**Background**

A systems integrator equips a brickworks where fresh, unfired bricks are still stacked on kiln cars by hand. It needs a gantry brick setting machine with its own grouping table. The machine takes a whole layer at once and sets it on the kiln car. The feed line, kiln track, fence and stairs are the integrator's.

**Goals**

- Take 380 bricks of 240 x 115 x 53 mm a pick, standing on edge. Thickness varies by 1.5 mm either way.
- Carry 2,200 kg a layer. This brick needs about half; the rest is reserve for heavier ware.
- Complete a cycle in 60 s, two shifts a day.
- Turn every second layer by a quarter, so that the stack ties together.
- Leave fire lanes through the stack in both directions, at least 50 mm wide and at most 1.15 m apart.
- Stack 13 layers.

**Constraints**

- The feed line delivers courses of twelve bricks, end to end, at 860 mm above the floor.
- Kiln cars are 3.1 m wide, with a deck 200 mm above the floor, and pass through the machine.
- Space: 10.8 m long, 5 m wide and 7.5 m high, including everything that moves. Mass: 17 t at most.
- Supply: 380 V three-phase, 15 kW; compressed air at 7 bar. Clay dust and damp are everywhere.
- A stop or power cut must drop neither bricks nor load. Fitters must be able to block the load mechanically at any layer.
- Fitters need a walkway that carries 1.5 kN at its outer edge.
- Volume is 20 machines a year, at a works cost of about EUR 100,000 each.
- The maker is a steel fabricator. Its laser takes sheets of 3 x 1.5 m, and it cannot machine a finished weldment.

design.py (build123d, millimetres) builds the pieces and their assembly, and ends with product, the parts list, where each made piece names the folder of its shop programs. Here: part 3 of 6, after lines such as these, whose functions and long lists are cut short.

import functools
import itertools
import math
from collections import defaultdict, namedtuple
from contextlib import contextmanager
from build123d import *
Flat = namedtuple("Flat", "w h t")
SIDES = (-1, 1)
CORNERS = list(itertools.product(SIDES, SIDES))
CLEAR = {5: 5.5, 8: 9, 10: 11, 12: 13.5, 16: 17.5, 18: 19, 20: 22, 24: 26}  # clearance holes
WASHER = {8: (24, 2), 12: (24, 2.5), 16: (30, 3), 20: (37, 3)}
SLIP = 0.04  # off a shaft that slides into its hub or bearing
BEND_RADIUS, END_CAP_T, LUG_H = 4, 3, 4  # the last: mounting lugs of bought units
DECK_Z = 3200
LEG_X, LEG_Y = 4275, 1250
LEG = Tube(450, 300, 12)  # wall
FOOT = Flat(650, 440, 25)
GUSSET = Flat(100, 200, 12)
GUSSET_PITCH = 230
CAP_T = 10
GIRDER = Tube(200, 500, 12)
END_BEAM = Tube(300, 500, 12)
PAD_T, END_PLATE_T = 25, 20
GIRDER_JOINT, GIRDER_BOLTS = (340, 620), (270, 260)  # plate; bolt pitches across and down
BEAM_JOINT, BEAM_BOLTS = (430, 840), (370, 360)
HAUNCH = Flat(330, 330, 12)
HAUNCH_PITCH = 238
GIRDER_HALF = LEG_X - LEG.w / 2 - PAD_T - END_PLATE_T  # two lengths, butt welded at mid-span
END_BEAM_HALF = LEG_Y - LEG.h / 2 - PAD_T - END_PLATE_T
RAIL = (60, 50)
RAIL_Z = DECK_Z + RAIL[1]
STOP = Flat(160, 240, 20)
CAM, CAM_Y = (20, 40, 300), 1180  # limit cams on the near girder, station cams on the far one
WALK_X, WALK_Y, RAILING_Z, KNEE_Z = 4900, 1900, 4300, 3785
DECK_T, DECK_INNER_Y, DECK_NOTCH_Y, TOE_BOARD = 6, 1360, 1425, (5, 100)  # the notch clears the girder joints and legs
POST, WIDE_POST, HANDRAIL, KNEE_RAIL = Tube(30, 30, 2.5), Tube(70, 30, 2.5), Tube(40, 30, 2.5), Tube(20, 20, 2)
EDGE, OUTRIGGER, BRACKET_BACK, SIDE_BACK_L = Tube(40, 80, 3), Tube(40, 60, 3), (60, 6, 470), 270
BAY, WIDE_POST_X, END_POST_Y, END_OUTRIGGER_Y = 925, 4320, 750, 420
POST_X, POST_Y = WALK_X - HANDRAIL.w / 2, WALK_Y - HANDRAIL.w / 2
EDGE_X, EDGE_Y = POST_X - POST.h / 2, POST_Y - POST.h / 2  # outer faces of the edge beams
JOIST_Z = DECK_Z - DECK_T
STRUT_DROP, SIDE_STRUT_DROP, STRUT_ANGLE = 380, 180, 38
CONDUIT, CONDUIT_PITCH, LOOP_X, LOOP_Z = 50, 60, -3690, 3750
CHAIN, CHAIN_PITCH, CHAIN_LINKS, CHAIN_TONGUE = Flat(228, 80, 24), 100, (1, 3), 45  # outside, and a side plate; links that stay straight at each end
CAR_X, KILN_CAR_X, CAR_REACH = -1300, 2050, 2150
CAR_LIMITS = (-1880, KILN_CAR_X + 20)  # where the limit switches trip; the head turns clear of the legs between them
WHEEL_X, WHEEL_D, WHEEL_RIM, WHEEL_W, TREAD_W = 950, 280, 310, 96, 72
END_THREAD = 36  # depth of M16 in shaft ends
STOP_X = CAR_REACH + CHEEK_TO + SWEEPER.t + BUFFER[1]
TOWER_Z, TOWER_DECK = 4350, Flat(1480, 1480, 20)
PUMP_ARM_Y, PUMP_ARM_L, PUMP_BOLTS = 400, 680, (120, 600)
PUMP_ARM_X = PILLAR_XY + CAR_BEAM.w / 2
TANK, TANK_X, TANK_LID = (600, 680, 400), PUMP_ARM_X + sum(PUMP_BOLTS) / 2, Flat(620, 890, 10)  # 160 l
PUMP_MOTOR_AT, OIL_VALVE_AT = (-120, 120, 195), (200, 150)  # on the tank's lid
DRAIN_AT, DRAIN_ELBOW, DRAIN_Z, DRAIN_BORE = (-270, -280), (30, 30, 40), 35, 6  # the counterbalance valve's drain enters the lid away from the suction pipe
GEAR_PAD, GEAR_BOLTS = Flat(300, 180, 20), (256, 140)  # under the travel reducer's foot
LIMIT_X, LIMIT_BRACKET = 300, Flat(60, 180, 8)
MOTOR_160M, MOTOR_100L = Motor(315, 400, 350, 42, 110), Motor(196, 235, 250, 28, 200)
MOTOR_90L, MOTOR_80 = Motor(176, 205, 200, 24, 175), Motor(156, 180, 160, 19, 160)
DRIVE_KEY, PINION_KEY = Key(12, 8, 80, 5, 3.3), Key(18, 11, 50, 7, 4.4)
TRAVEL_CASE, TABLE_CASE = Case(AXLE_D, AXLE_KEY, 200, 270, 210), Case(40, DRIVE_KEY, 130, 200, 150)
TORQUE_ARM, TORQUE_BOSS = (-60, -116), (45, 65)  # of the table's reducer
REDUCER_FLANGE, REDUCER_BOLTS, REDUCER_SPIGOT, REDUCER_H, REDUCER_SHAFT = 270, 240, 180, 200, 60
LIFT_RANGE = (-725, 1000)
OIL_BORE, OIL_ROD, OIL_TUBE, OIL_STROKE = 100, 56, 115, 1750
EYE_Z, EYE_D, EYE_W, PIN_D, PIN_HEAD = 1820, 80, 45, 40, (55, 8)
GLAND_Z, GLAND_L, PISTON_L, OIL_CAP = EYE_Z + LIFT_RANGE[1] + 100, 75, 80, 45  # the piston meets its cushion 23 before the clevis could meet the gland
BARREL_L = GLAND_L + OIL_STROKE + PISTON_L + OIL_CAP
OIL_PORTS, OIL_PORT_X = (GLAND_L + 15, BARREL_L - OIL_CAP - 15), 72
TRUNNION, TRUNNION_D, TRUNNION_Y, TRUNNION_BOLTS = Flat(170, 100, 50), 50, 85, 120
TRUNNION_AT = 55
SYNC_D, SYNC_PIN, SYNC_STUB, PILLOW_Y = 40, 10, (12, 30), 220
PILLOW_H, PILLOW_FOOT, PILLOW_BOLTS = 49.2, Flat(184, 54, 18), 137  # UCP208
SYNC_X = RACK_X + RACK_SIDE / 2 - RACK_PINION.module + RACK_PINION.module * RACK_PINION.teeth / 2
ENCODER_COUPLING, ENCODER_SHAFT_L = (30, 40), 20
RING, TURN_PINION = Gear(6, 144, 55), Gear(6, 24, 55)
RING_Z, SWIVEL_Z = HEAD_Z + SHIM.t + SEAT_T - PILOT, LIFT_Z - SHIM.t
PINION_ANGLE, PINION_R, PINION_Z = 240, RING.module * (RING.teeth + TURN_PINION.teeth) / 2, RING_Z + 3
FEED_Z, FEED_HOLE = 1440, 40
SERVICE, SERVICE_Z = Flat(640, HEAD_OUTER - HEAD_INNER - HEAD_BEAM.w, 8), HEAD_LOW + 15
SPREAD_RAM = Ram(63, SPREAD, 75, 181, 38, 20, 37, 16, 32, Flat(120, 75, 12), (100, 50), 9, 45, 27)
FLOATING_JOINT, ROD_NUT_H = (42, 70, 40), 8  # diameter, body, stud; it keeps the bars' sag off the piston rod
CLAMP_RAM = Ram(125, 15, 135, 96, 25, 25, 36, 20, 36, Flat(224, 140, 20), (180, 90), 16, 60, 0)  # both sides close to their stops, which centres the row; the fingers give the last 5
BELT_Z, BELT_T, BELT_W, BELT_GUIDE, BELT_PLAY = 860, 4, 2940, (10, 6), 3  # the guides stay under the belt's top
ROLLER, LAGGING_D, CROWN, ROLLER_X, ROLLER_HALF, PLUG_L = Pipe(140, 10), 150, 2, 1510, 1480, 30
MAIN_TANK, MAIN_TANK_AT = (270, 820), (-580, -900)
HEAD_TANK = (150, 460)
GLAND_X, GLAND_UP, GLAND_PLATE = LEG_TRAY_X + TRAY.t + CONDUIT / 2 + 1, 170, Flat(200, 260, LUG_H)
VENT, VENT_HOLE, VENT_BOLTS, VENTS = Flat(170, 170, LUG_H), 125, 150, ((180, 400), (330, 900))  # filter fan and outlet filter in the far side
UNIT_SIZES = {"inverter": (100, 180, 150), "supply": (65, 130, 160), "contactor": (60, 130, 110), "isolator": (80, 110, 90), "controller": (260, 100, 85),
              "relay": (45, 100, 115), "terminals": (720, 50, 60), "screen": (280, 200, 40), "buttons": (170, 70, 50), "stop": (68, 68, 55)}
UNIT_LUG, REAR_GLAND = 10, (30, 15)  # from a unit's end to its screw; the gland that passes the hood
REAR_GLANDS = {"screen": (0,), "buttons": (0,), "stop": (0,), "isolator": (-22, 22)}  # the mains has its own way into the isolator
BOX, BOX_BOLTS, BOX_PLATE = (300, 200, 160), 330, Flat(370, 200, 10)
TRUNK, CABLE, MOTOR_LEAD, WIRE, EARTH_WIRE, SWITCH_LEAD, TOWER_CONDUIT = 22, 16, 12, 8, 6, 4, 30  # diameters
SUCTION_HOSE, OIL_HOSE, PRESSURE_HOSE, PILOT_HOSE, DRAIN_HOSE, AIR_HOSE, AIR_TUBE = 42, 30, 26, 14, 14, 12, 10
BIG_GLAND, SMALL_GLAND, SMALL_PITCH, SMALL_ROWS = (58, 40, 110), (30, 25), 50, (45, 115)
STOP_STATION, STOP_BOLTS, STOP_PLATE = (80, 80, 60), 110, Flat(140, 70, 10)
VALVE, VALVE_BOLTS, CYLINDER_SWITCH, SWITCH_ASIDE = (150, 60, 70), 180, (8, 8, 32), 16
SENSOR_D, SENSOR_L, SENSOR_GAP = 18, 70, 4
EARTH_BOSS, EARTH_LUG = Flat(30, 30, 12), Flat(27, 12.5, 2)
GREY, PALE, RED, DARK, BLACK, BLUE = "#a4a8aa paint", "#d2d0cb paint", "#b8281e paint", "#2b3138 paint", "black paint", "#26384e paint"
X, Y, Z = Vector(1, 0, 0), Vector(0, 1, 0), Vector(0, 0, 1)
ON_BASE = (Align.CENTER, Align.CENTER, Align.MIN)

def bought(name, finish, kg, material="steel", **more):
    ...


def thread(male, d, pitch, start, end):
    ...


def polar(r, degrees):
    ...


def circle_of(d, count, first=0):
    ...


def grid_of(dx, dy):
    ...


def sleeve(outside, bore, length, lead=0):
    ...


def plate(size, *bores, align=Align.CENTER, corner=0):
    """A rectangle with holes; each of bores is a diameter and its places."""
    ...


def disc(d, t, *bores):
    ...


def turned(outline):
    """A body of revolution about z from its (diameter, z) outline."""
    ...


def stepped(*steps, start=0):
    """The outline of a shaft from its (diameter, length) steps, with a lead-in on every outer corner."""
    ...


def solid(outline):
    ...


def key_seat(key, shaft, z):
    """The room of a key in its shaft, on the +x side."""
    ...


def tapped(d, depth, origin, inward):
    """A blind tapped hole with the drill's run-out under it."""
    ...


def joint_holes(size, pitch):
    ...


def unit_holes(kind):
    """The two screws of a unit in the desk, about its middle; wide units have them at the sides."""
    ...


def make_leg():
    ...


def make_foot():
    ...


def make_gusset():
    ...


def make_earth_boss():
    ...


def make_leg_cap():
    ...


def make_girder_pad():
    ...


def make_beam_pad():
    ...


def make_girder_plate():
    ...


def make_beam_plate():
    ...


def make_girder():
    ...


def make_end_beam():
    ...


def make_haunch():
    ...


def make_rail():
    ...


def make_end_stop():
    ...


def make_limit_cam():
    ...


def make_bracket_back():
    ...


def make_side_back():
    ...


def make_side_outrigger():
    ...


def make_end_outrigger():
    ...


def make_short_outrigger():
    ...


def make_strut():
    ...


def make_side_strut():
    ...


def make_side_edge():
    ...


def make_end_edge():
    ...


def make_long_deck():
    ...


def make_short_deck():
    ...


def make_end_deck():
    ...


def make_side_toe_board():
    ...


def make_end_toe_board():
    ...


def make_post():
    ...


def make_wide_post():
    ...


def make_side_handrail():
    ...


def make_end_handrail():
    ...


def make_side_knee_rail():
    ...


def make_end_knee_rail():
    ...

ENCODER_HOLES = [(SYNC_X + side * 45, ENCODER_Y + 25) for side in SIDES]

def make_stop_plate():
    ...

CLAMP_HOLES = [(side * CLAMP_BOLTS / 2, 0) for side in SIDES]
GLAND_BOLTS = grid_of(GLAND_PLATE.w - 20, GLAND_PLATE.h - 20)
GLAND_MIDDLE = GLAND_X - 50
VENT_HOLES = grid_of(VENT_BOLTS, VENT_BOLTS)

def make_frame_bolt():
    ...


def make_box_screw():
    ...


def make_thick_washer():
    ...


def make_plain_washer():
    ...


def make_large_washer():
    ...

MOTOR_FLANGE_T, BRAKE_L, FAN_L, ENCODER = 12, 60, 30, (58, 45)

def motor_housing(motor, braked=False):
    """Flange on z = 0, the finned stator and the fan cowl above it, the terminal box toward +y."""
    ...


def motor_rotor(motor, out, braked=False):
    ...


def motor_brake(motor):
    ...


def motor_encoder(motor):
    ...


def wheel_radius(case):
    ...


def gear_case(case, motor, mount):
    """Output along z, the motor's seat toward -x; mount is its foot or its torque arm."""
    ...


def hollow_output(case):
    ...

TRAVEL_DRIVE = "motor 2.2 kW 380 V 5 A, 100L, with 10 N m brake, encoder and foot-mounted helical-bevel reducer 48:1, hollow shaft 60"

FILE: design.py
TURN_DRIVE = "motor 1.5 kW 380 V 3.6 A, 90L, with 10 N m brake, encoder and planetary reducer 96:1, shaft 60 with two keys"
TABLE_DRIVE = "motor 0.75 kW 380 V 2 A, frame 80, with 5 N m brake, encoder and helical-bevel reducer 120:1, hollow shaft 40"


GEAR_FOOT = Plane((WHEEL_X - PUMP_ARM_X - GEAR_PAD.t, 0, 0), Z, -X)


@bought(TRAVEL_DRIVE, BLUE, 52, "cast iron")
def make_travel_gear_case():
    with BuildPart() as foot:
        with Locations(GEAR_FOOT):
            add(plate(GEAR_PAD, (CLEAR[16], grid_of(*GEAR_BOLTS)), corner=10))
            Box(TRAVEL_CASE.width, GEAR_PAD.h, GEAR_FOOT.origin.X - wheel_radius(TRAVEL_CASE), align=ON_BASE)
    return gear_case(TRAVEL_CASE, MOTOR_100L, foot.part)


@bought(TRAVEL_DRIVE, "steel", 14)
def make_travel_output():
    return hollow_output(TRAVEL_CASE)


@bought(TRAVEL_DRIVE, BLUE, 16, "aluminium")
def make_travel_motor():
    return motor_housing(MOTOR_100L, True)


@bought(TRAVEL_DRIVE, "steel", 7)
def make_travel_rotor():
    return motor_rotor(MOTOR_100L, TRAVEL_CASE.nose - wheel_radius(TRAVEL_CASE) - 0.2, True)


@bought(TRAVEL_DRIVE, "blackened steel", 3)
def make_travel_brake():
    return motor_brake(MOTOR_100L)


@bought(TRAVEL_DRIVE, "aluminium", 0.3, "aluminium")
def make_travel_encoder():
    return motor_encoder(MOTOR_100L)


@bought(TABLE_DRIVE, BLUE, 20, "cast iron")
def make_table_gear_case():
    with BuildPart() as arm:
        with BuildSketch(Plane.XY.offset(TORQUE_BOSS[0])):
            SlotArc(Edge.make_line(Vector(*TORQUE_ARM) * 0.55, TORQUE_ARM), 44)
            with Locations(TORQUE_ARM):
                Circle(CLEAR[16] / 2, mode=Mode.SUBTRACT)
        extrude(amount=TORQUE_BOSS[1] - TORQUE_BOSS[0])
    return gear_case(TABLE_CASE, MOTOR_80, arm.part)


@bought(TABLE_DRIVE, "steel", 6)
def make_table_output():
    return hollow_output(TABLE_CASE)


@bought(TABLE_DRIVE, BLUE, 8, "aluminium")
def make_table_motor():
    return motor_housing(MOTOR_80, True)


@bought(TABLE_DRIVE, "steel", 3)
def make_table_rotor():
    return motor_rotor(MOTOR_80, TABLE_CASE.nose - wheel_radius(TABLE_CASE) - 0.2, True)


@bought(TABLE_DRIVE, "blackened steel", 1.6)
def make_table_brake():
    return motor_brake(MOTOR_80)


@bought(TABLE_DRIVE, "aluminium", 0.3, "aluminium")
def make_table_encoder():
    return motor_encoder(MOTOR_80)


CARRIER = (130, 60, 120)  # diameter, from, to
OUTPUT_SHOULDER, OUTPUT_END = PINION_Z + TURN_PINION.width - SWIVEL_Z, PINION_Z + 2 - SWIVEL_Z
PINION_KEY_Z = (OUTPUT_SHOULDER + OUTPUT_END) / 2


@bought(TURN_DRIVE, PALE, 26, "cast iron")
def make_turn_reducer():
    with BuildPart() as case:
        add(solid([(REDUCER_SPIGOT, -15), (REDUCER_SPIGOT, 0), (REDUCER_FLANGE, 0), (REDUCER_FLANGE, 15), (160, 15),
                   (160, REDUCER_H - 14), (MOTOR_90L.flange, REDUCER_H - 14), (MOTOR_90L.flange, REDUCER_H)]))
        add(solid([(REDUCER_SHAFT + 10.1, -15), (REDUCER_SHAFT + 10.1, CARRIER[1] - 0.1), (CARRIER[0] + 4, CARRIER[1] - 0.1), (CARRIER[0] + 4, CARRIER[2] + 0.1),
                   (MOTOR_90L.shaft + 1, CARRIER[2] + 0.1), (MOTOR_90L.shaft + 1, REDUCER_H)]), mode=Mode.SUBTRACT)
        with Locations(*[(x, y, 15) for x, y in circle_of(REDUCER_BOLTS, 4, 45)]):
            Hole(CLEAR[12] / 2, 15)
    return case.part


@bought(TURN_DRIVE, "steel", 9, threads=[thread(False, 16, 2, (0, 0, OUTPUT_END), (0, 0, OUTPUT_END + END_THREAD))])
def make_turn_output():
    with BuildPart() as output:
        add(solid(stepped((REDUCER_SHAFT - SLIP, OUTPUT_SHOULDER - OUTPUT_END), (REDUCER_SHAFT + 10, CARRIER[1] - OUTPUT_SHOULDER), (CARRIER[0], CARRIER[2] - CARRIER[1]), start=OUTPUT_END)))
        add(tapped(16, END_THREAD, (0, 0, OUTPUT_END), Z), mode=Mode.SUBTRACT)
        with PolarLocations(0, 2):
            add(key_seat(PINION_KEY, REDUCER_SHAFT, PINION_KEY_Z), mode=Mode.SUBTRACT)
    return output.part


@bought(TURN_DRIVE, PALE, 12, "aluminium")
def make_turn_motor():
    return motor_housing(MOTOR_90L, True)


@bought(TURN_DRIVE, "steel", 5)
def make_turn_rotor():
    return motor_rotor(MOTOR_90L, REDUCER_H - CARRIER[2] - 0.2, True)


@bought(TURN_DRIVE, "blackened steel", 2.8)
def make_turn_brake():
    return motor_brake(MOTOR_90L)


@bought(TURN_DRIVE, "aluminium", 0.3, "aluminium")
def make_turn_encoder():
    return motor_encoder(MOTOR_90L)


# ---------------------------------------------------------------- Hydraulics

LIFT_CYLINDER = "hydraulic cylinder 100/56 x 1750, trunnion and rod eye, cushioned, 180 bar"
OIL_THREAD, OIL_THREAD_L = 26.4, 12  # G3/4

TRUNNION_UP = TOWER_Z + TRUNNION_AT - GLAND_Z
PISTON_TOP = GLAND_Z + BARREL_L - OIL_CAP - 12 - LIFT_RANGE[1] - EYE_Z


@bought(LIFT_CYLINDER, DARK, 62, threads=[thread(False, OIL_THREAD, 1.814, (OIL_PORT_X, 0, z), (OIL_PORT_X - OIL_THREAD_L - 2, 0, z)) for z in OIL_PORTS])
def make_lift_barrel():
    with BuildPart() as barrel:
        Cylinder(OIL_TUBE / 2, BARREL_L, align=ON_BASE)
        with Locations((0, 0, TRUNNION_UP)):
            Box(150, 2 * TRUNNION_Y, 70)
            Cylinder(TRUNNION_D / 2 - 0.04, 2 * (TRUNNION_Y + TRUNNION.t), rotation=(90, 0, 0))
        with Locations(*[Plane((OIL_PORT_X, 0, z), z_dir=X) for z in OIL_PORTS]):
            Cylinder(20, 30, align=(Align.CENTER, Align.CENTER, Align.MAX))
            Hole(OIL_THREAD / 2, OIL_THREAD_L + 2)
            Hole(7, 30)
        with Locations((0, 0, GLAND_L)):
            Cylinder(OIL_BORE / 2, BARREL_L - GLAND_L - OIL_CAP, align=ON_BASE, mode=Mode.SUBTRACT)
        Cylinder(OIL_ROD / 2 + 0.05, GLAND_L, align=ON_BASE, mode=Mode.SUBTRACT)
    return barrel.part


@bought(LIFT_CYLINDER, "chrome", 44)
def make_lift_rod():
    with BuildPart() as rod:
        Cylinder(EYE_D / 2, EYE_W, rotation=(90, 0, 0))
        Box(0.8 * EYE_D, EYE_W, 75, align=ON_BASE)
        with Locations((0, 0, 70)):
            Cylinder(OIL_ROD / 2, PISTON_TOP - 70, align=ON_BASE)
        with Locations((0, 0, PISTON_TOP - PISTON_L)):
            Cylinder(OIL_BORE / 2 - 0.05, PISTON_L, align=ON_BASE)
        Cylinder(PIN_D / 2, EYE_W, rotation=(90, 0, 0), mode=Mode.SUBTRACT)
    return rod.part


HOLDING_VALVE, HOLDING_VENT_DOWN = (70, 70, 90), 22  # the spring chamber lies next to the setting screw
HOLDING_VENT = (-HOLDING_VALVE[0] / 2, -HOLDING_VENT_DOWN, HOLDING_VALVE[2] / 2), -X


@bought("counterbalance valve G3/4, 60 l/min, set to 150 bar, pilot ratio 8:1, vented spring chamber with drain port", "zinc steel", 2.6, threads=[thread(True, OIL_THREAD, 1.814, (0, 0, 0), (0, 0, -OIL_THREAD_L))])
def make_counterbalance_valve():
    """Its spring chamber drains straight to the tank, so pressure in the return line does not add to its setting."""
    with BuildPart() as valve:
        Box(*HOLDING_VALVE, align=ON_BASE)
        Cylinder(OIL_THREAD / 2, OIL_THREAD_L, align=(Align.CENTER, Align.CENTER, Align.MAX))
        with Locations(Plane((0, -HOLDING_VALVE[1] / 2, HOLDING_VALVE[2] / 2), z_dir=-Y)):
            Cylinder(14, 40, align=ON_BASE)  # setting screw
        with Locations(Plane(HOLDING_VENT[0], z_dir=HOLDING_VENT[1])):
            Hole(DRAIN_BORE / 2, HOLDING_VALVE[0] / 2)
        Hole(7)
    return valve.part


TANK_HOLES = grid_of(PUMP_BOLTS[1] - PUMP_BOLTS[0], 2 * PUMP_ARM_Y)
OIL_VALVE, OIL_VALVE_BOLTS, TANK_WALL = (200, 160, 130), 230, 4
MOTOR_FOOT, MOTOR_FOOT_BOLTS, MOTOR_SHAFT_H = Flat(400, 260, 15), (370, 210), 160  # base plate under the IEC 160M
SEAT_Z, SEAT_Y = PUMP_MOTOR_AT[2] - MOTOR_SHAFT_H, PUMP_MOTOR_AT[1] - MOTOR_160M.length / 2
SEAT_HOLES = [(PUMP_MOTOR_AT[0] + x, SEAT_Y + y) for x, y in grid_of(*MOTOR_FOOT_BOLTS)]
VALVE_HOLES = [(OIL_VALVE_AT[0], OIL_VALVE_AT[1] + side * OIL_VALVE_BOLTS / 2) for side in SIDES]
BELL_HOLES, BELL_T = circle_of(300, 4, 45), 14
PUMP_SHAFT_L, BELL_L, PUMP_BODY, VANES = 110, 130, (120, 140, 120), (70, 30)
PUMP_MIDDLE, PUMP_KEY_Z = BELL_L + PUMP_BODY[2] / 2, -PUMP_SHAFT_L / 2 - 5
SUCTION_AT, SUCTION, FILTER_AT, FILTER = (PUMP_MOTOR_AT[0], PUMP_MOTOR_AT[1] + PUMP_MIDDLE), (SUCTION_HOSE, 32, 25), (OIL_VALVE_AT[0], -120), (110, 150)  # suction: pipe, bore, boss
COOLER, COOLER_OFF, COOLER_Z, COOLER_BOLTS, COOLER_FAN = (340, 300, 65), 60, -210, (380, 200), (260, 70)
COOLER_HOLES, COOLER_SEAT = grid_of(*COOLER_BOLTS), 12
DRAIN_PORT = (DRAIN_AT[0] - DRAIN_ELBOW[0] / 2, DRAIN_AT[1], DRAIN_Z), -X
TANK_THREADS = [*[thread(False, d, pitch, (x, y, z), (x, y, 0)) for d, pitch, z, holes in ((12, 1.75, SEAT_Z, SEAT_HOLES), (8, 1.25, TANK_LID.t, VALVE_HOLES)) for x, y in holes],
                *[thread(False, 8, 1.25, (TANK[0] / 2 + COOLER_SEAT, y, COOLER_Z + z), (TANK[0] / 2, y, COOLER_Z + z)) for y, z in COOLER_HOLES]]


@bought("oil tank 160 l with machined seats, suction pipe, return filter, leak-oil elbow and breather", GREY, 130, threads=TANK_THREADS)  # its oil is left out
def make_oil_tank():
    with BuildPart() as tank:
        with Locations((PUMP_MOTOR_AT[0], SEAT_Y)):
            Box(MOTOR_FOOT.w, MOTOR_FOOT.h, SEAT_Z, align=ON_BASE)
        add(plate(TANK_LID, (CLEAR[12], TANK_HOLES), corner=15))
        Box(*TANK, align=(Align.CENTER, Align.CENTER, Align.MAX))
        Box(TANK[0] - 2 * TANK_WALL, TANK[1] - 2 * TANK_WALL, TANK[2] - TANK_WALL, align=(Align.CENTER, Align.CENTER, Align.MAX), mode=Mode.SUBTRACT)
        with Locations((*FILTER_AT, TANK_LID.t)):
            Cylinder(FILTER[0] / 2, FILTER[1], align=ON_BASE)  # return filter
        with Locations((OIL_VALVE_AT[0], -260, TANK_LID.t)):
            Cylinder(35, 70, align=ON_BASE)  # filler and breather
        with Locations((*DRAIN_AT, TANK_LID.t)):
            Box(*DRAIN_ELBOW, align=ON_BASE)  # leak-oil elbow, open to the air above the oil
        with Locations(DRAIN_AT):
            Cylinder(DRAIN_BORE / 2, DRAIN_Z + DRAIN_BORE, align=ON_BASE, mode=Mode.SUBTRACT)
        with Locations(Plane(DRAIN_PORT[0], z_dir=DRAIN_PORT[1])):
            Hole(DRAIN_BORE / 2, DRAIN_ELBOW[0] / 2 + DRAIN_BORE)
        with Locations((*SUCTION_AT, SUCTION[2]), (*FILTER_AT, SUCTION[2])):
            Cylinder(SUCTION[0] / 2, TANK[2] - 30, align=(Align.CENTER, Align.CENTER, Align.MAX))  # both pipes end under the oil
            Cylinder(SUCTION[1] / 2, TANK[2] - 30, align=(Align.CENTER, Align.CENTER, Align.MAX), mode=Mode.SUBTRACT)
        with Locations(*[Plane((TANK[0] / 2, y, COOLER_Z + z), z_dir=X) for y, z in COOLER_HOLES]):
            add(sleeve(30, 8, COOLER_SEAT))
        for d, holes in ((12, SEAT_HOLES), (8, VALVE_HOLES)):
            with Locations(*holes):
                Cylinder(d / 2, SEAT_Z, align=ON_BASE, mode=Mode.SUBTRACT)
    return tank.part


COOLER_PORTS = [((side * -FILTER_AT[1], COOLER[1] / 2 + 20, COOLER_OFF + COOLER[2] / 2), Y) for side in SIDES]


@bought("air-oil cooler 3 kW, 60 l/min, with bypass and a guarded fan 24 V 4 A", BLACK, 9, "aluminium")
def make_oil_cooler():
    with BuildPart() as cooler:
        for side in SIDES:
            with Locations((side * COOLER_BOLTS[0] / 2, 0)):
                add(plate(Flat(44, COOLER[1], LUG_H), (CLEAR[8], [(0, k * COOLER_BOLTS[1] / 2) for k in SIDES])))
            with Locations((side * COOLER[0] / 2, 0)):
                Box(LUG_H, COOLER[1], COOLER_OFF + COOLER[2], align=ON_BASE)  # the air comes in between these two feet
        with Locations((0, 0, COOLER_OFF)):
            Box(*COOLER, align=ON_BASE)
            Cylinder(COOLER_FAN[0] / 2, COOLER[2] + COOLER_FAN[1], align=ON_BASE)
        with Locations(*[Plane(point, z_dir=-way) for point, way in COOLER_PORTS]):
            Cylinder(20, 21, align=ON_BASE)
        with Locations((0, 0, COOLER_OFF + COOLER[2] + COOLER_FAN[1])):
            with GridLocations(0, 16, 1, 11):
                Box(COOLER_FAN[0] * 0.7, 8, 20, mode=Mode.SUBTRACT)  # fan guard
    return cooler.part


PUMP_DRIVE, PUMP = "three-phase motor 11 kW 380 V 22 A, 1460 rpm, 160M with flange, on a base plate", "vane pump 29 cm3, 40 l/min at 140 bar, with bell housing and coupling"


@bought(PUMP_DRIVE, GREY, 78, "cast iron")
def make_pump_motor():
    with BuildPart() as motor:
        with Locations(Plane((MOTOR_SHAFT_H, 0, MOTOR_160M.length / 2), Y, -X)):
            add(plate(MOTOR_FOOT, (CLEAR[12], grid_of(*MOTOR_FOOT_BOLTS))))
        add(motor_housing(MOTOR_160M))
        with Locations(*BELL_HOLES):
            Cylinder(18.5 / 2, MOTOR_FLANGE_T, align=ON_BASE, mode=Mode.SUBTRACT)  # IEC flange FF300
    return motor.part


@bought(PUMP_DRIVE, "steel", 38)
def make_pump_rotor():
    with BuildPart() as rotor:
        add(motor_rotor(MOTOR_160M, PUMP_SHAFT_L))
        add(key_seat(DRIVE_KEY, MOTOR_160M.shaft, PUMP_KEY_Z), mode=Mode.SUBTRACT)
    return rotor.part


@bought(PUMP, DARK, 20, "cast iron")
def make_pump_housing():
    with BuildPart() as pump:
        add(disc(MOTOR_160M.flange, BELL_T, (CLEAR[16], BELL_HOLES)))
        add(solid([(230, BELL_T), (160, BELL_L)]))  # bell housing
        with Locations((0, 0, BELL_L)):
            Box(*PUMP_BODY, align=ON_BASE)
        add(solid([(205, 0), (140, BELL_L - 8), (25.06, BELL_L - 8), (25.06, PUMP_MIDDLE)]), mode=Mode.SUBTRACT)
        with Locations((0, 0, PUMP_MIDDLE)):
            Cylinder(VANES[0] / 2 + 3, VANES[1] + 0.2, mode=Mode.SUBTRACT)
    return pump.part


@bought(PUMP, "steel", 3.5)
def make_pump_shaft():
    with BuildPart() as shaft:
        add(solid(stepped((75, BELL_L - 30), (25, PUMP_MIDDLE - VANES[1] / 2 - BELL_L + 10), VANES, start=20)))  # coupling, shaft, vane rotor
        Cylinder(MOTOR_160M.shaft / 2 + SLIP / 2, PUMP_SHAFT_L + 1, align=ON_BASE, mode=Mode.SUBTRACT)
        Box(MOTOR_160M.shaft / 2 + DRIVE_KEY.hub_depth, DRIVE_KEY.w, PUMP_SHAFT_L + 1, align=(Align.MIN, Align.CENTER, Align.MIN), mode=Mode.SUBTRACT)
    return shaft.part


@bought("hydraulic manifold with unloading valve, reliefs of 160 bar (up) and 16 bar (down) and proportional valve NG10, 24 V", DARK, 30)
def make_oil_valve_block():
    """The head sinks by its weight. The down relief is high enough to open the counterbalance valve under the empty head, and too low to jack the car off its rails."""
    with BuildPart() as block:
        add(lugged(OIL_VALVE, OIL_VALVE_BOLTS))
        with Locations((0, 0, OIL_VALVE[2])):
            Box(110, 70, 80, align=ON_BASE)
            with Locations((0, 0, 45)):
                Cylinder(30, OIL_VALVE[0], rotation=(0, 90, 0))  # the two solenoids
    return block.part


# ---------------------------------------------------------------- Air

FITTING = (16, 22)


def air_barrel(ram):
    """The flange bears on z = 0, the rod points to +z, the flow controls stand on +y."""
    t = ram.flange.t
    with BuildPart() as barrel:
        with Locations((0, 0, -t)):
            add(plate(ram.flange, (ram.hole, grid_of(*ram.holes)), (ram.spigot, [(0, 0)]), corner=6))
            if ram.nose:
                Cylinder(ram.spigot / 2, ram.nose, align=ON_BASE)
        with BuildSketch(Plane.XY.offset(-t), Plane.XY.offset(ram.cap - t - ram.body)):
            RectangleRounded(ram.side, ram.side, ram.side / 10)
        extrude(amount=-ram.cap)
        with BuildSketch(Plane.XY.offset(-t)):
            RectangleRounded(ram.side - 2, ram.side - 2, ram.side / 4)
        extrude(amount=-ram.body)
        with Locations(*[Plane(point, z_dir=-Y) for point, _ in air_ports(ram)]):
            Cylinder(FITTING[0] / 2, FITTING[1] + 1, align=ON_BASE)
        with Locations((0, 0, -t - ram.body / 2)):
            Cylinder(ram.bore / 2, ram.body - 2 * ram.cap, mode=Mode.SUBTRACT)
        with Locations((0, 0, -t - ram.cap)):
            Cylinder(ram.rod / 2 + 0.05, ram.body, align=ON_BASE, mode=Mode.SUBTRACT)
    return barrel.part


def air_ports(ram):
    return [((0, ram.side / 2 + FITTING[1], -ram.flange.t - z), Y) for z in (ram.cap / 2, ram.body - ram.cap / 2)]


def cylinder_switch(ram):
    """On the barrel's +y face, between the two ports."""
    with BuildPart() as switch:
        with Locations(switch_port(ram)[0]):
            Box(*CYLINDER_SWITCH, align=(Align.CENTER, Align.MAX, Align.CENTER))
    return switch.part


def switch_port(ram):
    return (SWITCH_ASIDE, ram.side / 2 - 1 + CYLINDER_SWITCH[1], -ram.flange.t - ram.body / 2), Y


def air_rod(ram):
    back, shoulder = ram.cap - ram.flange.t - ram.body, ram.out - ram.flange.t
    piston = ram.body - 2 * ram.cap - ram.stroke
    return solid(stepped((ram.bore - 0.1, piston), (ram.rod, shoulder - back - piston), (ram.thread, ram.thread_l), start=back))


def rod_thread(ram):
    shoulder = ram.out - ram.flange.t
    return [thread(True, ram.thread, 1.5, (0, 0, shoulder), (0, 0, shoulder + ram.thread_l))]


CLAMP_CYLINDER = "short-stroke air cylinder 125 x 15, rod 25 and thread 8 longer, front flange, flow controls, two-point magnetic switch 24 V, 7363 N at 6 bar"
SPREAD_CYLINDER = "air cylinder ISO 15552 63 x 60, front flange, flow controls, two-point magnetic switch 24 V, 1870 N at 6 bar"


@bought(CLAMP_CYLINDER, "#2d4f86 paint", 6.2, "aluminium")
def make_clamp_cylinder():
    return air_barrel(CLAMP_RAM)


@bought(CLAMP_CYLINDER, "chrome", 1.1, threads=rod_thread(CLAMP_RAM))
def make_clamp_piston():
    return air_rod(CLAMP_RAM)


@bought(CLAMP_CYLINDER, "black plastic", 0.01, "PA6")
def make_clamp_switch():
    return cylinder_switch(CLAMP_RAM)


@bought(SPREAD_CYLINDER, "#2d4f86 paint", 2.1, "aluminium")
def make_spread_cylinder():
    return air_barrel(SPREAD_RAM)


@bought(SPREAD_CYLINDER, "chrome", 0.55, threads=rod_thread(SPREAD_RAM))
def make_spread_piston():
    return air_rod(SPREAD_RAM)


@bought(SPREAD_CYLINDER, "black plastic", 0.01, "PA6")
def make_spread_switch():
    return cylinder_switch(SPREAD_RAM)


@bought("floating joint M16 x 1.5 for a piston rod, 2 mm aside and 5 degrees", "zinc steel", 0.65,
        threads=[thread(False, 16, 1.5, (0, 0, 0), (0, 0, SPREAD_RAM.thread_l)), thread(True, 16, 1.5, (0, 0, FLOATING_JOINT[1]), (0, 0, sum(FLOATING_JOINT[1:])))])
def make_floating_joint():
    d, length, stud = FLOATING_JOINT
    with BuildPart() as joint:
        add(solid(stepped((d, length - 14), (22, 14), (16, stud))))
        with BuildSketch(Plane.XY.offset(length)):
            RegularPolygon(27 / 2, 6, major_radius=False)
        extrude(amount=-10)
        Cylinder(16 / 2, SPREAD_RAM.thread_l, align=ON_BASE, mode=Mode.SUBTRACT)
    return joint.part


def lugged(size, pitch):
    """A case on a base strip with two holes for M8."""
    with BuildPart() as case:
        add(plate(Flat(pitch + 24, 30, LUG_H), (CLEAR[8], [(side * pitch / 2, 0) for side in SIDES]), corner=5))
        with BuildSketch():
            RectangleRounded(size[0], size[1], 6)
        extrude(amount=size[2])
    return case.part


VALVE_PORTS = [((x, VALVE[1] / 2 + FITTING[1], VALVE[2] / 2), Y) for x in (-60, -36, -12, 12, 36, 60)]  # two outlets, air, plug, two outlets
VALVE_INPUTS = [((side * (VALVE[0] / 2 + 12), -20, 55), X * side) for side in SIDES]  # sockets for its two cylinders' switches


@bought("5/2 solenoid valve G3/8 on a four-outlet manifold, two coils 24 V 3 W, check valve, fieldbus plug and two switch inputs", "aluminium", 1.1, "aluminium")
def make_air_valve():
    with BuildPart() as valve:
        add(lugged(VALVE, VALVE_BOLTS))
        with Locations(*[Plane(point, z_dir=-Y) for point, _ in VALVE_PORTS]):
            Cylinder(FITTING[0] / 2, FITTING[1] + 1, align=ON_BASE)
        with Locations(*[Plane(point, z_dir=-way) for point, way in VALVE_INPUTS]):
            Cylinder(5, 13, align=ON_BASE)
        with Locations(*[(side * 50, 0, VALVE[2]) for side in SIDES]):
            Box(40, 30, 30, align=ON_BASE)  # coils
    return valve.part


def tank_outlets(size, side):
    return [((side * (size[0] / 2 + FITTING[1]), y, size[0] / 2 + 6), X * side) for y in (-120, -60, 60, 120)]


def tank_inlet(size):
    return (0, -size[1] / 2 - 5, FEED_Z - SERVICE_Z - SERVICE.t), -Y


def air_tank(size):
    """Lies along y on a foot across it."""
    d, length = size
    with BuildPart() as tank:
        with Locations((0, 0, d / 2 + 6)):
            Cylinder(d / 2, length, rotation=(90, 0, 0))
        fillet(tank.edges().filter_by(GeomType.CIRCLE), d / 4)
        add(lugged((d / 2, 80, d / 6), BOX_BOLTS))
        with Locations(*[Plane(point, z_dir=-way) for point, way in (*tank_outlets(size, -1), *tank_outlets(size, 1), tank_inlet(size))]):
            Cylinder(FITTING[0] / 2 + 3, FITTING[1] + 12, align=ON_BASE)
    return tank.part


PRESSURE_SWITCH, PRESSURE_THREAD, PRESSURE_SWITCH_AT = (30, 60), (14, 1.5, 12), Vector(0, 150, HEAD_TANK[0] + 14)  # M14 x 1.5, 12 long
PRESSURE_PORT = PRESSURE_SWITCH_AT + (PRESSURE_SWITCH[0] / 2 + 12, 0, 45), X


@bought("air receiver 7 l, 10 bar, with check valve, eight outlets and a boss M14 x 1.5", DARK, 7,
        threads=[thread(False, *PRESSURE_THREAD[:2], PRESSURE_SWITCH_AT, PRESSURE_SWITCH_AT - Z * (PRESSURE_THREAD[2] + 4))])
def make_head_air_tank():
    with BuildPart() as tank:
        add(air_tank(HEAD_TANK))
        with Locations(Plane(PRESSURE_SWITCH_AT, z_dir=-Z)):
            Cylinder(PRESSURE_SWITCH[0] / 2, 20, align=ON_BASE)
            Cylinder(PRESSURE_THREAD[0] / 2, PRESSURE_THREAD[2] + 4, align=ON_BASE, mode=Mode.SUBTRACT)
    return tank.part


@bought("air pressure switch M14 x 1.5, 24 V, set to 6 bar, M12 plug", "steel", 0.15,
        threads=[thread(True, *PRESSURE_THREAD[:2], PRESSURE_SWITCH_AT - Z * PRESSURE_THREAD[2], PRESSURE_SWITCH_AT)])
def make_pressure_switch():
    with BuildPart() as switch:
        with Locations(PRESSURE_SWITCH_AT):
            add(solid(stepped(PRESSURE_THREAD[::2], (19, 15), (PRESSURE_SWITCH[0], PRESSURE_SWITCH[1] - 15), start=-PRESSURE_THREAD[2])))
        with BuildSketch(Plane(PRESSURE_SWITCH_AT)):
            RegularPolygon(22 / 2, 6, major_radius=False)
        extrude(amount=10)
        with Locations(Plane(PRESSURE_PORT[0], z_dir=-X)):
            Cylinder(6, 14, align=ON_BASE)
    return switch.part


@bought("air receiver 45 l, 10 bar, with filter regulator 4 to 8 bar", BLUE, 22)
def make_main_air_tank():
    return air_tank(MAIN_TANK)


@bought("PVC conveyor belt 2940 x 4, open length, spliced on the table", "#3a3d3c plastic", 95, "rubber")
def make_table_belt():
    with BuildPart() as belt:
        with BuildSketch():
            SlotCenterToCenter(2 * ROLLER_X, LAGGING_D + 2 * BELT_T)
            SlotCenterToCenter(2 * ROLLER_X, LAGGING_D, mode=Mode.SUBTRACT)
        extrude(amount=BELT_W / 2, both=True)
    return belt.part


@bought("crowned rubber pulley lagging, 5 thick in the middle and 3 at the ends, for a roller 140 x 2960", "black rubber", 7, "rubber")
def make_roller_lagging():
    length, bore, end = 2 * ROLLER_HALF, ROLLER.d + 0.1, LAGGING_D - 2 * CROWN
    return turned([(bore, 0), (end, 0), (LAGGING_D, length / 3), (LAGGING_D, 2 * length / 3), (end, length), (bore, length)])


# ---------------------------------------------------------------- Electrics

BIG_PORTS = [((k * CONDUIT_PITCH, -BOX[1] / 2 - BIG_GLAND[1], BIG_GLAND[2]), -Y) for k in (-1, 0, 1)]
SMALL_PORTS = [[(((k - 2.5) * SMALL_PITCH, BOX[1] / 2 + SMALL_GLAND[1], z), Y) for k in range(6)] for z in SMALL_ROWS]


@bought("terminal box 300 x 200 x 160, IP65, with glands, air bulkhead and 24 V fieldbus I/O module", GREY, 6)
def make_junction_box():
    with BuildPart() as box:
        add(lugged((*BOX[:2], BOX[2] - 15), BOX_BOLTS))
        with Locations((0, 0, BOX[2] - 15)):
            add(plate(Flat(BOX[0] + 4, BOX[1] + 4, 15), corner=8))  # lid
        for ports, (d, length, *_) in ((BIG_PORTS, BIG_GLAND), (sum(SMALL_PORTS, []), SMALL_GLAND)):
            with Locations(*[Plane(point, z_dir=-way) for point, way in ports]):
                Cylinder(d / 2, length + 1, align=ON_BASE)
    return box.part


EARTH_BARREL = (6.8, 9)
EARTH_PORT = (EARTH_LUG.w - EARTH_LUG.h / 2, 0, EARTH_BARREL[0] / 2), X


@bought("bare ring terminal 10 mm2, M8", "tin", 0.0034, "copper, tinned")
def make_earth_lug():
    with BuildPart() as lug:
        with BuildSketch():
            with Locations((EARTH_LUG.h / 4, 0)):
                SlotCenterToCenter(EARTH_LUG.h / 2, EARTH_LUG.h)
            Circle(8.4 / 2, mode=Mode.SUBTRACT)
        extrude(amount=EARTH_LUG.t)
        with Locations(Plane(EARTH_PORT[0], z_dir=-X)):
            Cylinder(EARTH_BARREL[0] / 2, EARTH_BARREL[1] + 1, align=ON_BASE)
    return lug.part


@bought("inductive proximity switch M18 x 1, 8 mm, 24 V PNP, M12 plug", "chrome", 0.07, "brass", threads=[thread(True, SENSOR_D, 1, (0, 0, 0), (0, 0, SENSOR_L - 12))])
def make_proximity_switch():
    return solid(stepped((SENSOR_D, SENSOR_L - 12), (12, 12)))


@bought("diffuse photoelectric switch M18 x 1, 150 mm with background suppression, 24 V PNP, M12 plug", "black plastic", 0.04, "ABS", threads=[thread(True, SENSOR_D, 1, (0, 0, 0), (0, 0, SENSOR_L - 12))])
def make_photo_switch():
    return solid(stepped((SENSOR_D, SENSOR_L - 12), (12, 12)))


STOP_PORT = (0, -STOP_STATION[1] / 2 - 20, STOP_STATION[2] / 2), -Y


@bought("emergency stop station IP65, 40 mm head, 2 NC, 24 V, with a cable gland", "red plastic", 0.25, "ABS")
def make_stop_station():
    with BuildPart() as station:
        add(lugged(STOP_STATION, STOP_BOLTS))
        with Locations((0, 0, STOP_STATION[2])):
            add(solid(stepped((28, 15), (40, 15))))
        with Locations(Plane(STOP_PORT[0], z_dir=Y)):
            Cylinder(10, 21, align=ON_BASE)
    return station.part


ENERGY_CHAIN = "energy chain, 180 x 56 inside, links of 100, radius 280, 4.4 m, self-supporting over 3.5 m"


def chain_end(links):
    """The bracket's tongue lies on z = 0 with its screws on the y axis; the links that never bend run toward -x."""
    inside = CHAIN.w - 2 * CHAIN.t
    with BuildPart() as chain:
        add(plate(Flat(2 * CHAIN_TONGUE, CHAIN.w, LUG_H), (CLEAR[8], [(0, y) for y, _ in CLAMP_HOLES])))
        for k in range(links):
            middle = -CHAIN_TONGUE - CHAIN.h / 4 - (k + 0.5) * CHAIN_PITCH
            with Locations(*[Plane((middle, side * (inside + CHAIN.t) / 2, CHAIN.h / 2), X, Y) for side in SIDES]):
                with BuildPart(mode=Mode.PRIVATE) as link:
                    with BuildSketch():
                        SlotCenterToCenter(CHAIN_PITCH, CHAIN.h - 2 * (k % 2))
                    extrude(amount=CHAIN.t / 2 - 3 * (k % 2), both=True)  # outer and inner links in turn
                add(link.part)
            with Locations((middle, 0, 6), (middle, 0, CHAIN.h - 6)):
                Box(30, inside + CHAIN.t, 8)  # cross bars
        with Locations(*[(-CHAIN_TONGUE, side * (inside + CHAIN.t) / 2) for side in SIDES]):
            Box(50, CHAIN.t, CHAIN.h / 2, align=ON_BASE)
    return chain.part


@bought(f"fixed end bracket and links of an {ENERGY_CHAIN}", "black plastic", 9, "PA6")
def make_chain_fixed_end():
    return chain_end(CHAIN_LINKS[0])


@bought(f"moving end bracket and links of an {ENERGY_CHAIN}", "black plastic", 9, "PA6")
def make_chain_moving_end():
    return chain_end(CHAIN_LINKS[1])


LIFT_ENCODER = "absolute multi-turn encoder 58, shaft 12, 24 V, on a foot"
ENCODER_L, ENCODER_GRUBS = 50, (6, ENCODER_COUPLING[1] - 6)


@bought(LIFT_ENCODER, "black plastic", 0.4, "aluminium")
def make_lift_encoder():
    with BuildPart() as encoder:
        Cylinder(ENCODER[0] / 2, ENCODER_L, align=ON_BASE)
        with Locations((0, -PILLOW_H, ENCODER_L / 2)):
            Box(40, PILLOW_H, 30, align=(Align.CENTER, Align.MIN, Align.CENTER))
            Box(114, LUG_H, 30, align=(Align.CENTER, Align.MIN, Align.CENTER))
        with Locations(*[Plane((x - SYNC_X, 0, ENCODER_L / 2), z_dir=Y) for x, _ in ENCODER_HOLES]):
            Hole(CLEAR[8] / 2)
        add(solid([(SYNC_STUB[0] + 0.1, 0), (SYNC_STUB[0] + 0.1, 10), (20.1, 10), (20.1, 30.1)]), mode=Mode.SUBTRACT)
    return encoder.part


@bought(LIFT_ENCODER, "steel", 0.07)
def make_lift_encoder_shaft():
    return solid(stepped((SYNC_STUB[0], ENCODER_SHAFT_L + 10.05), (20, 20), start=-ENCODER_SHAFT_L))


@bought("bellows coupling 30 x 40, bores 12, 0.5 mm aside and 3 degrees", "aluminium", 0.05, "aluminium",
        threads=[thread(False, 4, 0.7, (0, ENCODER_COUPLING[0] / 2, z), (0, SYNC_STUB[0] / 2, z)) for z in ENCODER_GRUBS])
def make_encoder_coupling():
    d, length = ENCODER_COUPLING
    with BuildPart() as coupling:
        add(sleeve(d, SYNC_STUB[0] + SLIP, length, 0.5))
        with Locations(*[(0, 0, length / 2 + 4 * k - 1) for k in (-1, 0, 1)]):
            add(sleeve(d + 2, d - 8, 2), mode=Mode.SUBTRACT)  # the bellows' folds
        with Locations(*[Plane((0, d / 2, z), z_dir=Y) for z in ENCODER_GRUBS]):
            Hole(4 / 2, d / 2)
    return coupling.part


DESK_BIG = [((GLAND_X - GLAND_MIDDLE, k * CONDUIT_PITCH, GLAND_PLATE.t + BIG_GLAND[1]), Z) for k in (-1, 0, 1)]
DESK_SMALL = [((x, (k - 1.5) * SMALL_PITCH, GLAND_PLATE.t + SMALL_GLAND[1]), Z) for x, first in ((-10, 0), (-60, 1)) for k in range(first, 4)]


@bought("connector plate with cable gland for the mains, conduit, motor and signal plugs, air bulkhead and pressure switch", "black paint", 1.6, "aluminium")
def make_gland_plate():
    with BuildPart() as glands:
        add(plate(GLAND_PLATE, (CLEAR[5], GLAND_BOLTS), corner=6))
        for ports, (d, length, *_) in ((DESK_BIG, BIG_GLAND), (DESK_SMALL, SMALL_GLAND)):
            with Locations(*[Plane(point, z_dir=-way) for point, way in ports]):
                Cylinder(d / 2, length, align=ON_BASE)
        with Locations(DESK_SMALL[0][0]):
            Hole(TRUNK / 2)
    return glands.part


VENT_GRILLE, VENT_DEPTH, FAN_DEPTH = (130, 14), 20, 65
FAN_PORT = (0, -(VENT_HOLE - 2) / 2, 15 - FAN_DEPTH), -Y


def vent(depth):
    """A louvred grille on a flange, with its mat, and what stands into the desk."""
    with BuildPart() as grille:
        add(plate(VENT, (CLEAR[5], VENT_HOLES), corner=6))
        Box(VENT_GRILLE[0], VENT_GRILLE[0], VENT_GRILLE[1], align=ON_BASE)
        Box(VENT_HOLE - 2, VENT_HOLE - 2, depth, align=(Align.CENTER, Align.CENTER, Align.MAX))
        with Locations((0, 0, VENT_GRILLE[1])), GridLocations(0, 15, 1, 8):
            Box(VENT_GRILLE[0] - 16, 8, 16, mode=Mode.SUBTRACT)
    return grille.part


@bought("filter fan IP54, 60 m3/h, 24 V 5 W, for a 125 cut-out", "grey plastic", 0.6, "ABS")
def make_filter_fan():
    return vent(FAN_DEPTH)


@bought("outlet filter IP54 for a 125 cut-out", "grey plastic", 0.25, "ABS")
def make_outlet_filter():
    return vent(VENT_DEPTH)


def desk_unit(kind, window=None, knobs=()):
    """A case with two lugs, a sunk window and round knobs (x, diameter, height) on its face. Those on the hood have a gland behind."""
    w, h, depth = UNIT_SIZES[kind]
    strip = Flat(w + 4 * UNIT_LUG, 20, LUG_H) if w > h else Flat(20, h + 4 * UNIT_LUG, LUG_H)
    with BuildPart() as unit:
        add(plate(strip, (CLEAR[5], unit_holes(kind))))
        add(plate(Flat(w, h, depth), corner=4))
        for v in REAR_GLANDS.get(kind, ()):
            with Locations((0, v)):
                Cylinder(REAR_GLAND[0] / 2, REAR_GLAND[1], align=(Align.CENTER, Align.CENTER, Align.MAX))
        if window:
            with Locations((0, 0, depth)):
                Box(*window, 4, mode=Mode.SUBTRACT)
        for x, d, high in knobs:
            with Locations((x, 0, depth)):
                Cylinder(d / 2, high, align=ON_BASE)
    return unit.part


@bought("frequency inverter 380 V 5.6 A with finned heat sink and fan, 65 W loss, safe torque off, brake output", "black paint", 2.2, "aluminium")
def make_inverter():
    return desk_unit("inverter", (60, 50))


@bought("power supply 380 V to 24 V DC, 20 A", "aluminium", 1.5, "aluminium")
def make_power_supply():
    return desk_unit("supply", (40, 60))


@bought("motor starter 11 kW 25 A, contactor with overload relay, 24 V coil", "grey plastic", 0.9, "PA6")
def make_pump_starter():
    return desk_unit("contactor", knobs=[(0, 24, 10)])


@bought("lockable main isolator and circuit breaker 3 x 40 A, in a surface box", "grey plastic", 0.7, "PA6")
def make_isolator():
    return desk_unit("isolator", knobs=[(0, 45, 25)])


@bought("PLC 24 V with fieldbus master, 24 inputs and 16 outputs", "grey plastic", 0.8, "ABS")
def make_controller():
    return desk_unit("controller", (200, 30))


@bought("safety relay 24 V, two channels", "yellow plastic", 0.3, "PA6")
def make_safety_relay():
    return desk_unit("relay", (25, 40))


@bought("terminal block rail, 110 ways with earth and fuses, 41 A", "grey plastic", 2, "PA6")
def make_terminal_rail():
    return desk_unit("terminals", (700, 12))


@bought("touch screen 10 inch, 24 V 10 W, surface housing", "black plastic", 1.5, "ABS")
def make_touch_screen():
    return desk_unit("screen", (220, 150))


@bought("push-button station, start, stop and manual, 24 V", "grey plastic", 0.3, "ABS")
def make_button_station():
    return desk_unit("buttons", knobs=[(x, 29, 12) for x in (-50, 0, 50)])


@bought("emergency stop button in a box, 40 mm head, 2 NC, 24 V", "red plastic", 0.2, "ABS")
def make_stop_button():
    return desk_unit("stop", knobs=[(0, 40, 30)])


# ---------------------------------------------------------------- Putting it together

def at(x, y, z, way=Z, across=None):
    """A place whose own z points along way. Where that is level, its own y points up."""
    return Plane((x, y, z), across or (Z.cross(way) if abs(way.Z) < 0.9 else X), way).location


def upright(x, y, z, outward, t):
    """For a plate on edge, centred on the point: its own x points outward, its own y up."""
    return at(x, y, z, outward.cross(Z)) * Pos(0, 0, -t / 2)


def heading(place, way=Z):
    return (place * Pos(way)).position - place.position


def level(degrees):
    return Vector(*polar(1, degrees))


class Fitter:
    """Keeps the copies, their bodies, their joins and the order in which they go together."""

    def __init__(self):
        self.places, self.bodies, self.joins, self.order = defaultdict(list), defaultdict(list), [], []
        self.boxes, self.body_of, self.where, self.body = {}, {}, Location(), "gantry"

    def copy(self, make, place, body):
        self.places[make.piece].append(place := self.where * place)
        name, box = f"{make.piece}-{len(self.places[make.piece])}", own_box(make)
        corners = [tuple((place * Pos(*p)).position) for p in itertools.product(*zip(box.min, box.max))]
        self.boxes[name], self.body_of[name] = [(min(c), max(c)) for c in zip(*corners)], body
        self.bodies[body].append(name)
        return name

    def named(self, *makes):
        return [f"{make.piece}-{k + 1}" for make in makes for k in range(len(self.places[make.piece]))]

    def join(self, name, kinds):
        """Joins a copy to each copy of the given pieces that it meets in its body."""
        for kind, makes in kinds.items():
            for other in self.named(*makes):
                least, next_least, _ = sorted(min(a[1], b[1]) - max(a[0], b[0]) for a, b in zip(self.boxes[name], self.boxes[other]))
                meets = least > -0.6 and next_least > 0.6
                if meets and other != name and self.body_of[other] == self.body_of[name] and [other, name, kind] not in self.joins:
                    self.joins.append([name, other, kind])

    def step(self, names, way, travel):
        moves = [[round(v, 4) + 0 for v in move] for move in (way if isinstance(way, list) else [way])]
        self.order.append({"put": names, "path": moves} if isinstance(way, list) else {"put": names, "from": moves[0], "travel": travel})

    def put(self, make, *places, way=1, travel=None, body=None, **kinds):
        """Copies come from way: a direction, or 1 or -1 along their own z. Those that come the same way share a step."""
        steps = defaultdict(list)
        for place in places:
            name = self.copy(make, place, body or self.body)
            self.join(name, kinds)
            direction = heading(self.where * place, Z * way) if isinstance(way, int) else heading(self.where, way)
            steps[tuple(round(v, 4) for v in direction)].append(name)
        for direction, names in steps.items():
            self.step(names, direction, travel or round(min(own_box(make).size.Z, 300)) + 20)

    def unit(self, parts, way, travel, **kinds):
        """The parts (piece, place, body) of one bought unit go in together."""
        names = [self.copy(make, place, body or self.body) for make, place, body in parts]
        for name in names:
            self.join(name, kinds)
        self.step(names, heading(self.where, way), travel)

    def in_place(self, how, make, *places):
        self.order.append({"put": [self.copy(make, place, self.body) for place in places], "in_place": how})

    def screws(self, make, face, points):
        self.put(make, *[face * Pos(x, y) for x, y in points])

    def screws_in_turn(self, make, face, points, travel=None):
        """One after the other, where they stand round a shaft or a housing."""
        for x, y in points:
            self.put(make, face * Pos(x, y), travel=travel)

    @contextmanager
    def group(self, name, way=Z, travel=300):
        outer, self.order = self.order, []
        yield
        outer.append({"group": name, "steps": self.order})
        self.order = outer
        self.step([f"@{name}"], way, travel)

    @contextmanager
    def on(self, body, place=Location()):
        before = self.body, self.where
        self.body, self.where = body, self.where * place
        yield
        self.body, self.where = before

    def copies(self, make):
        return [place * make() for place in self.places[make.piece]]


@functools.cache
def own_box(make):
    return make().bounding_box()


fit = Fitter()
put, screws = fit.put, fit.screws
AXIS = Pos(CAR_X, 0, 0)  # of the lift, the head and the table
LOCKS = (Location(), Rot(0, 0, 180))
END, SIDE = {-1: "left", 1: "right"}, {-1: "near", 0: "middle", 1: "far"}
WASHERS = {8: make_large_washer, 12: make_plain_washer, 16: make_thick_washer}


def fit_on_washers(make, d, *places, travel=None):
    """Screws that bear on plastic or over a wide hole."""
    put(WASHERS[d], *places, travel=travel)
    put(make, *[place * Pos(0, 0, WASHER[d][1]) for place in places], travel=travel)


def fit_earth(place, wall):
    """A bare boss on the wall, and the lug of its earth wire."""
    put(make_earth_boss, place, weld=[wall])
    put(make_earth_lug, place * Pos(0, 0, EARTH_BOSS.t))
    put(make_box_screw, place * Pos(0, 0, EARTH_BOSS.t + EARTH_LUG.t))


def fit_stop(place, wall):
    put(make_stop_plate, place * Pos(0, 0, -STOP_PLATE.t), weld=[wall])
    fit_lugged(make_stop_station, place, STOP_BOLTS)


def fit_chain_end(make, place):
    put(make, place)
    screws(make_box_screw, place * Pos(0, 0, LUG_H), [(0, y) for y, _ in CLAMP_HOLES])

def fit_outrigger(make, x, y, outward, wall):
    """A knee bracket under the walkway, on the wall at x, y. Those along the girders are the shorter ones."""
    pad, strut, drop = (make_side_back, make_side_strut, SIDE_STRUT_DROP) if wall is make_girder else (make_bracket_back, make_strut, STRUT_DROP)
    back = Vector(x, y, JOIST_Z) + outward * BRACKET_BACK[1]
    slope = outward * math.sin(math.radians(STRUT_ANGLE)) + Z * math.cos(math.radians(STRUT_ANGLE))
    put(pad, at(*(back - outward * BRACKET_BACK[1] / 2), -Z, Z.cross(outward)), way=outward, weld=[wall])
    put(make, at(*(back - Z * OUTRIGGER.h / 2), outward), way=Z, weld=[pad])
    put(strut, at(*(back - Z * (OUTRIGGER.h + drop)), slope, slope.cross(outward.cross(Z))), way=outward, weld=[pad, make])


def fit_legs():
    for sx, sy in CORNERS:
        x, y = sx * LEG_X, sy * LEG_Y
        with fit.group(f"{SIDE[sy]} {END[sx]} leg"):
            put(make_foot, at(x, y, 0))
            put(make_leg, at(x, y, FOOT.t), weld=[make_foot])
            if sx > 0:
                put(make_gusset, *[upright(x + u * LEG.w / 2, y + v * GUSSET_PITCH / 2, FOOT.t, X * u, GUSSET.t) for u, v in CORNERS], way=Z, weld=[make_foot, make_leg])
            elif sy < 0:
                fit_earth(GANTRY_EARTH, make_foot)
            if sx > 0 > sy:
                fit_stop(LEG_STOP, make_leg)
            put(make_leg_cap, at(x, y, DECK_Z - CAP_T), weld=[make_leg])
            put(make_girder_pad, at(x - sx * LEG.w / 2, y, DECK_Z, X * -sx), weld=[make_leg])
            put(make_beam_pad, at(x, y - sy * LEG.h / 2, DECK_Z, Y * -sy), weld=[make_leg])
            fit_outrigger(make_short_outrigger, x + sx * LEG.w / 2, y, X * sx, make_leg)


def fit_beams():
    for sx in SIDES:
        x = sx * LEG_X
        with fit.group(f"{END[sx]} end beam", travel=900):
            put(make_end_beam, at(x, -END_BEAM_HALF, DECK_Z - END_BEAM.h / 2, Y))
            put(make_beam_plate, *[at(x, sy * (END_BEAM_HALF + END_PLATE_T), DECK_Z, Y * -sy) for sy in SIDES], way=-1, weld=[make_end_beam])
            put(make_haunch, *[upright(x + u * HAUNCH_PITCH / 2, sy * END_BEAM_HALF, DECK_Z - END_BEAM.h, Y * -sy, HAUNCH.t) for u, sy in CORNERS], way=-Z, weld=[make_end_beam, make_beam_plate])
            for sy in SIDES:
                fit_outrigger(make_end_outrigger, x + sx * END_BEAM.w / 2, sy * END_OUTRIGGER_Y, X * sx, make_end_beam)
        for sy in SIDES:
            screws(make_frame_bolt, at(x, sy * END_BEAM_HALF, DECK_Z, Y * -sy), joint_holes(BEAM_JOINT, BEAM_BOLTS))
    for sy in SIDES:
        y = sy * LEG_Y
        with fit.group(f"{SIDE[sy]} girder", travel=700):
            put(make_girder, *[at(0, y, DECK_Z - GIRDER.h / 2, X * sx) for sx in SIDES], weld=[make_girder])
            put(make_girder_plate, *[at(sx * (GIRDER_HALF + END_PLATE_T), y, DECK_Z, X * -sx) for sx in SIDES], way=-1, weld=[make_girder])
            for sx in SIDES:
                put(make_rail, at(0, y, RAIL_Z - RAIL[1] / 2, X * sx), way=Z, weld=[make_girder])  # stitch welded
            put(make_end_stop, *[at(sx * STOP_X, y, DECK_Z, X * sx) for sx in SIDES], way=Z, weld=[make_girder, make_rail])
            put(make_gusset, *[upright(sx * (STOP_X + STOP.t), y, DECK_Z, X * sx, GUSSET.t) for sx in SIDES], way=Z, weld=[make_girder, make_end_stop])
            for k in range(-4, 5):
                fit_outrigger(make_side_outrigger, k * BAY, y + sy * GIRDER.w / 2, Y * sy, make_girder)
            cams = [x + sx * (LIMIT_X + CAM[2] / 2) for sx, x in zip(SIDES, CAR_LIMITS)] if sy < 0 else (CAR_X, KILN_CAR_X)  # a station cam's edge sets the travel count anew before every stop
            put(make_limit_cam, *[at(x - CAM[2] / 2, sy * CAM_Y, DECK_Z + CAM[1] / 2, X) for x in cams], way=Z, weld=[make_girder])
        for sx in SIDES:
            screws(make_frame_bolt, at(sx * GIRDER_HALF, y, DECK_Z, X * -sx), joint_holes(GIRDER_JOINT, GIRDER_BOLTS))


def fit_walkway():
    joists, edges, posts = [make_side_outrigger, make_end_outrigger, make_short_outrigger], [make_side_edge, make_end_edge], [make_post, make_wide_post]
    edge_z, post_z, hand_z = JOIST_Z - EDGE.h / 2, JOIST_Z - EDGE.h, RAILING_Z - HANDRAIL.h / 2
    put(make_end_edge, *[at(sx * (EDGE_X - EDGE.w / 2), EDGE.w - EDGE_Y, edge_z, Y) for sx in SIDES], way=Z, weld=joists)
    for sx in SIDES:
        put(make_side_edge, *[at(0, sy * (EDGE_Y - EDGE.w / 2), edge_z, X * sx) for sy in SIDES], way=Z, weld=joists + edges)
    put(make_wide_post, *[at(k * WIDE_POST_X, sy * POST_Y, post_z) for k in (-1, 0, 1) for sy in SIDES], weld=edges)
    put(make_post, *[at(sx * x, sy * POST_Y, post_z) for x in (*[k * BAY for k in range(1, 5)], POST_X) for sx, sy in CORNERS],
        *[at(sx * POST_X, k * END_POST_Y, post_z) for k in (-1, 0, 1) for sx in SIDES], weld=edges)
    for sx in SIDES:
        put(make_long_deck, *[at(sx * 1.5 * BAY, sy * (EDGE_Y + DECK_INNER_Y) / 2, JOIST_Z) for sy in SIDES], weld=joists + [make_side_edge])
    put(make_short_deck, *[at(0, 0, JOIST_Z + DECK_T * (sx != sy), Z * sx * sy, X * sx) for sx, sy in CORNERS], way=Z, weld=joists + edges)  # two of them turned over
    put(make_end_deck, *[at(sx * EDGE_X, 0, JOIST_Z, Z, X * sx) for sx in SIDES], weld=joists + [make_end_edge])
    toe_t, toe_z = TOE_BOARD[0], DECK_Z + TOE_BOARD[1] / 2
    for sx in SIDES:
        put(make_side_toe_board, *[at(0, sy * (EDGE_Y - toe_t / 2), toe_z, X * sx) for sy in SIDES], way=Z, weld=posts)
    put(make_end_toe_board, *[at(sx * (EDGE_X - toe_t / 2), toe_t - EDGE_Y, toe_z, Y) for sx in SIDES], way=Z, weld=posts + [make_side_toe_board])
    for sx in SIDES:
        put(make_side_knee_rail, *[at(0, sy * (EDGE_Y - KNEE_RAIL.w / 2), KNEE_Z, X * sx) for sy in SIDES], way=Z, weld=posts)
    put(make_end_knee_rail, *[at(sx * (EDGE_X - KNEE_RAIL.w / 2), KNEE_RAIL.w - EDGE_Y, KNEE_Z, Y) for sx in SIDES], way=Z, weld=posts + [make_side_knee_rail])
    for sx in SIDES:
        put(make_side_handrail, *[at(0, sy * POST_Y, hand_z, X * sx) for sy in SIDES], way=Z, weld=posts)
    put(make_end_handrail, *[at(sx * POST_X, HANDRAIL.w - WALK_Y, hand_z, Y) for sx in SIDES], way=Z, weld=[make_post, make_side_handrail])
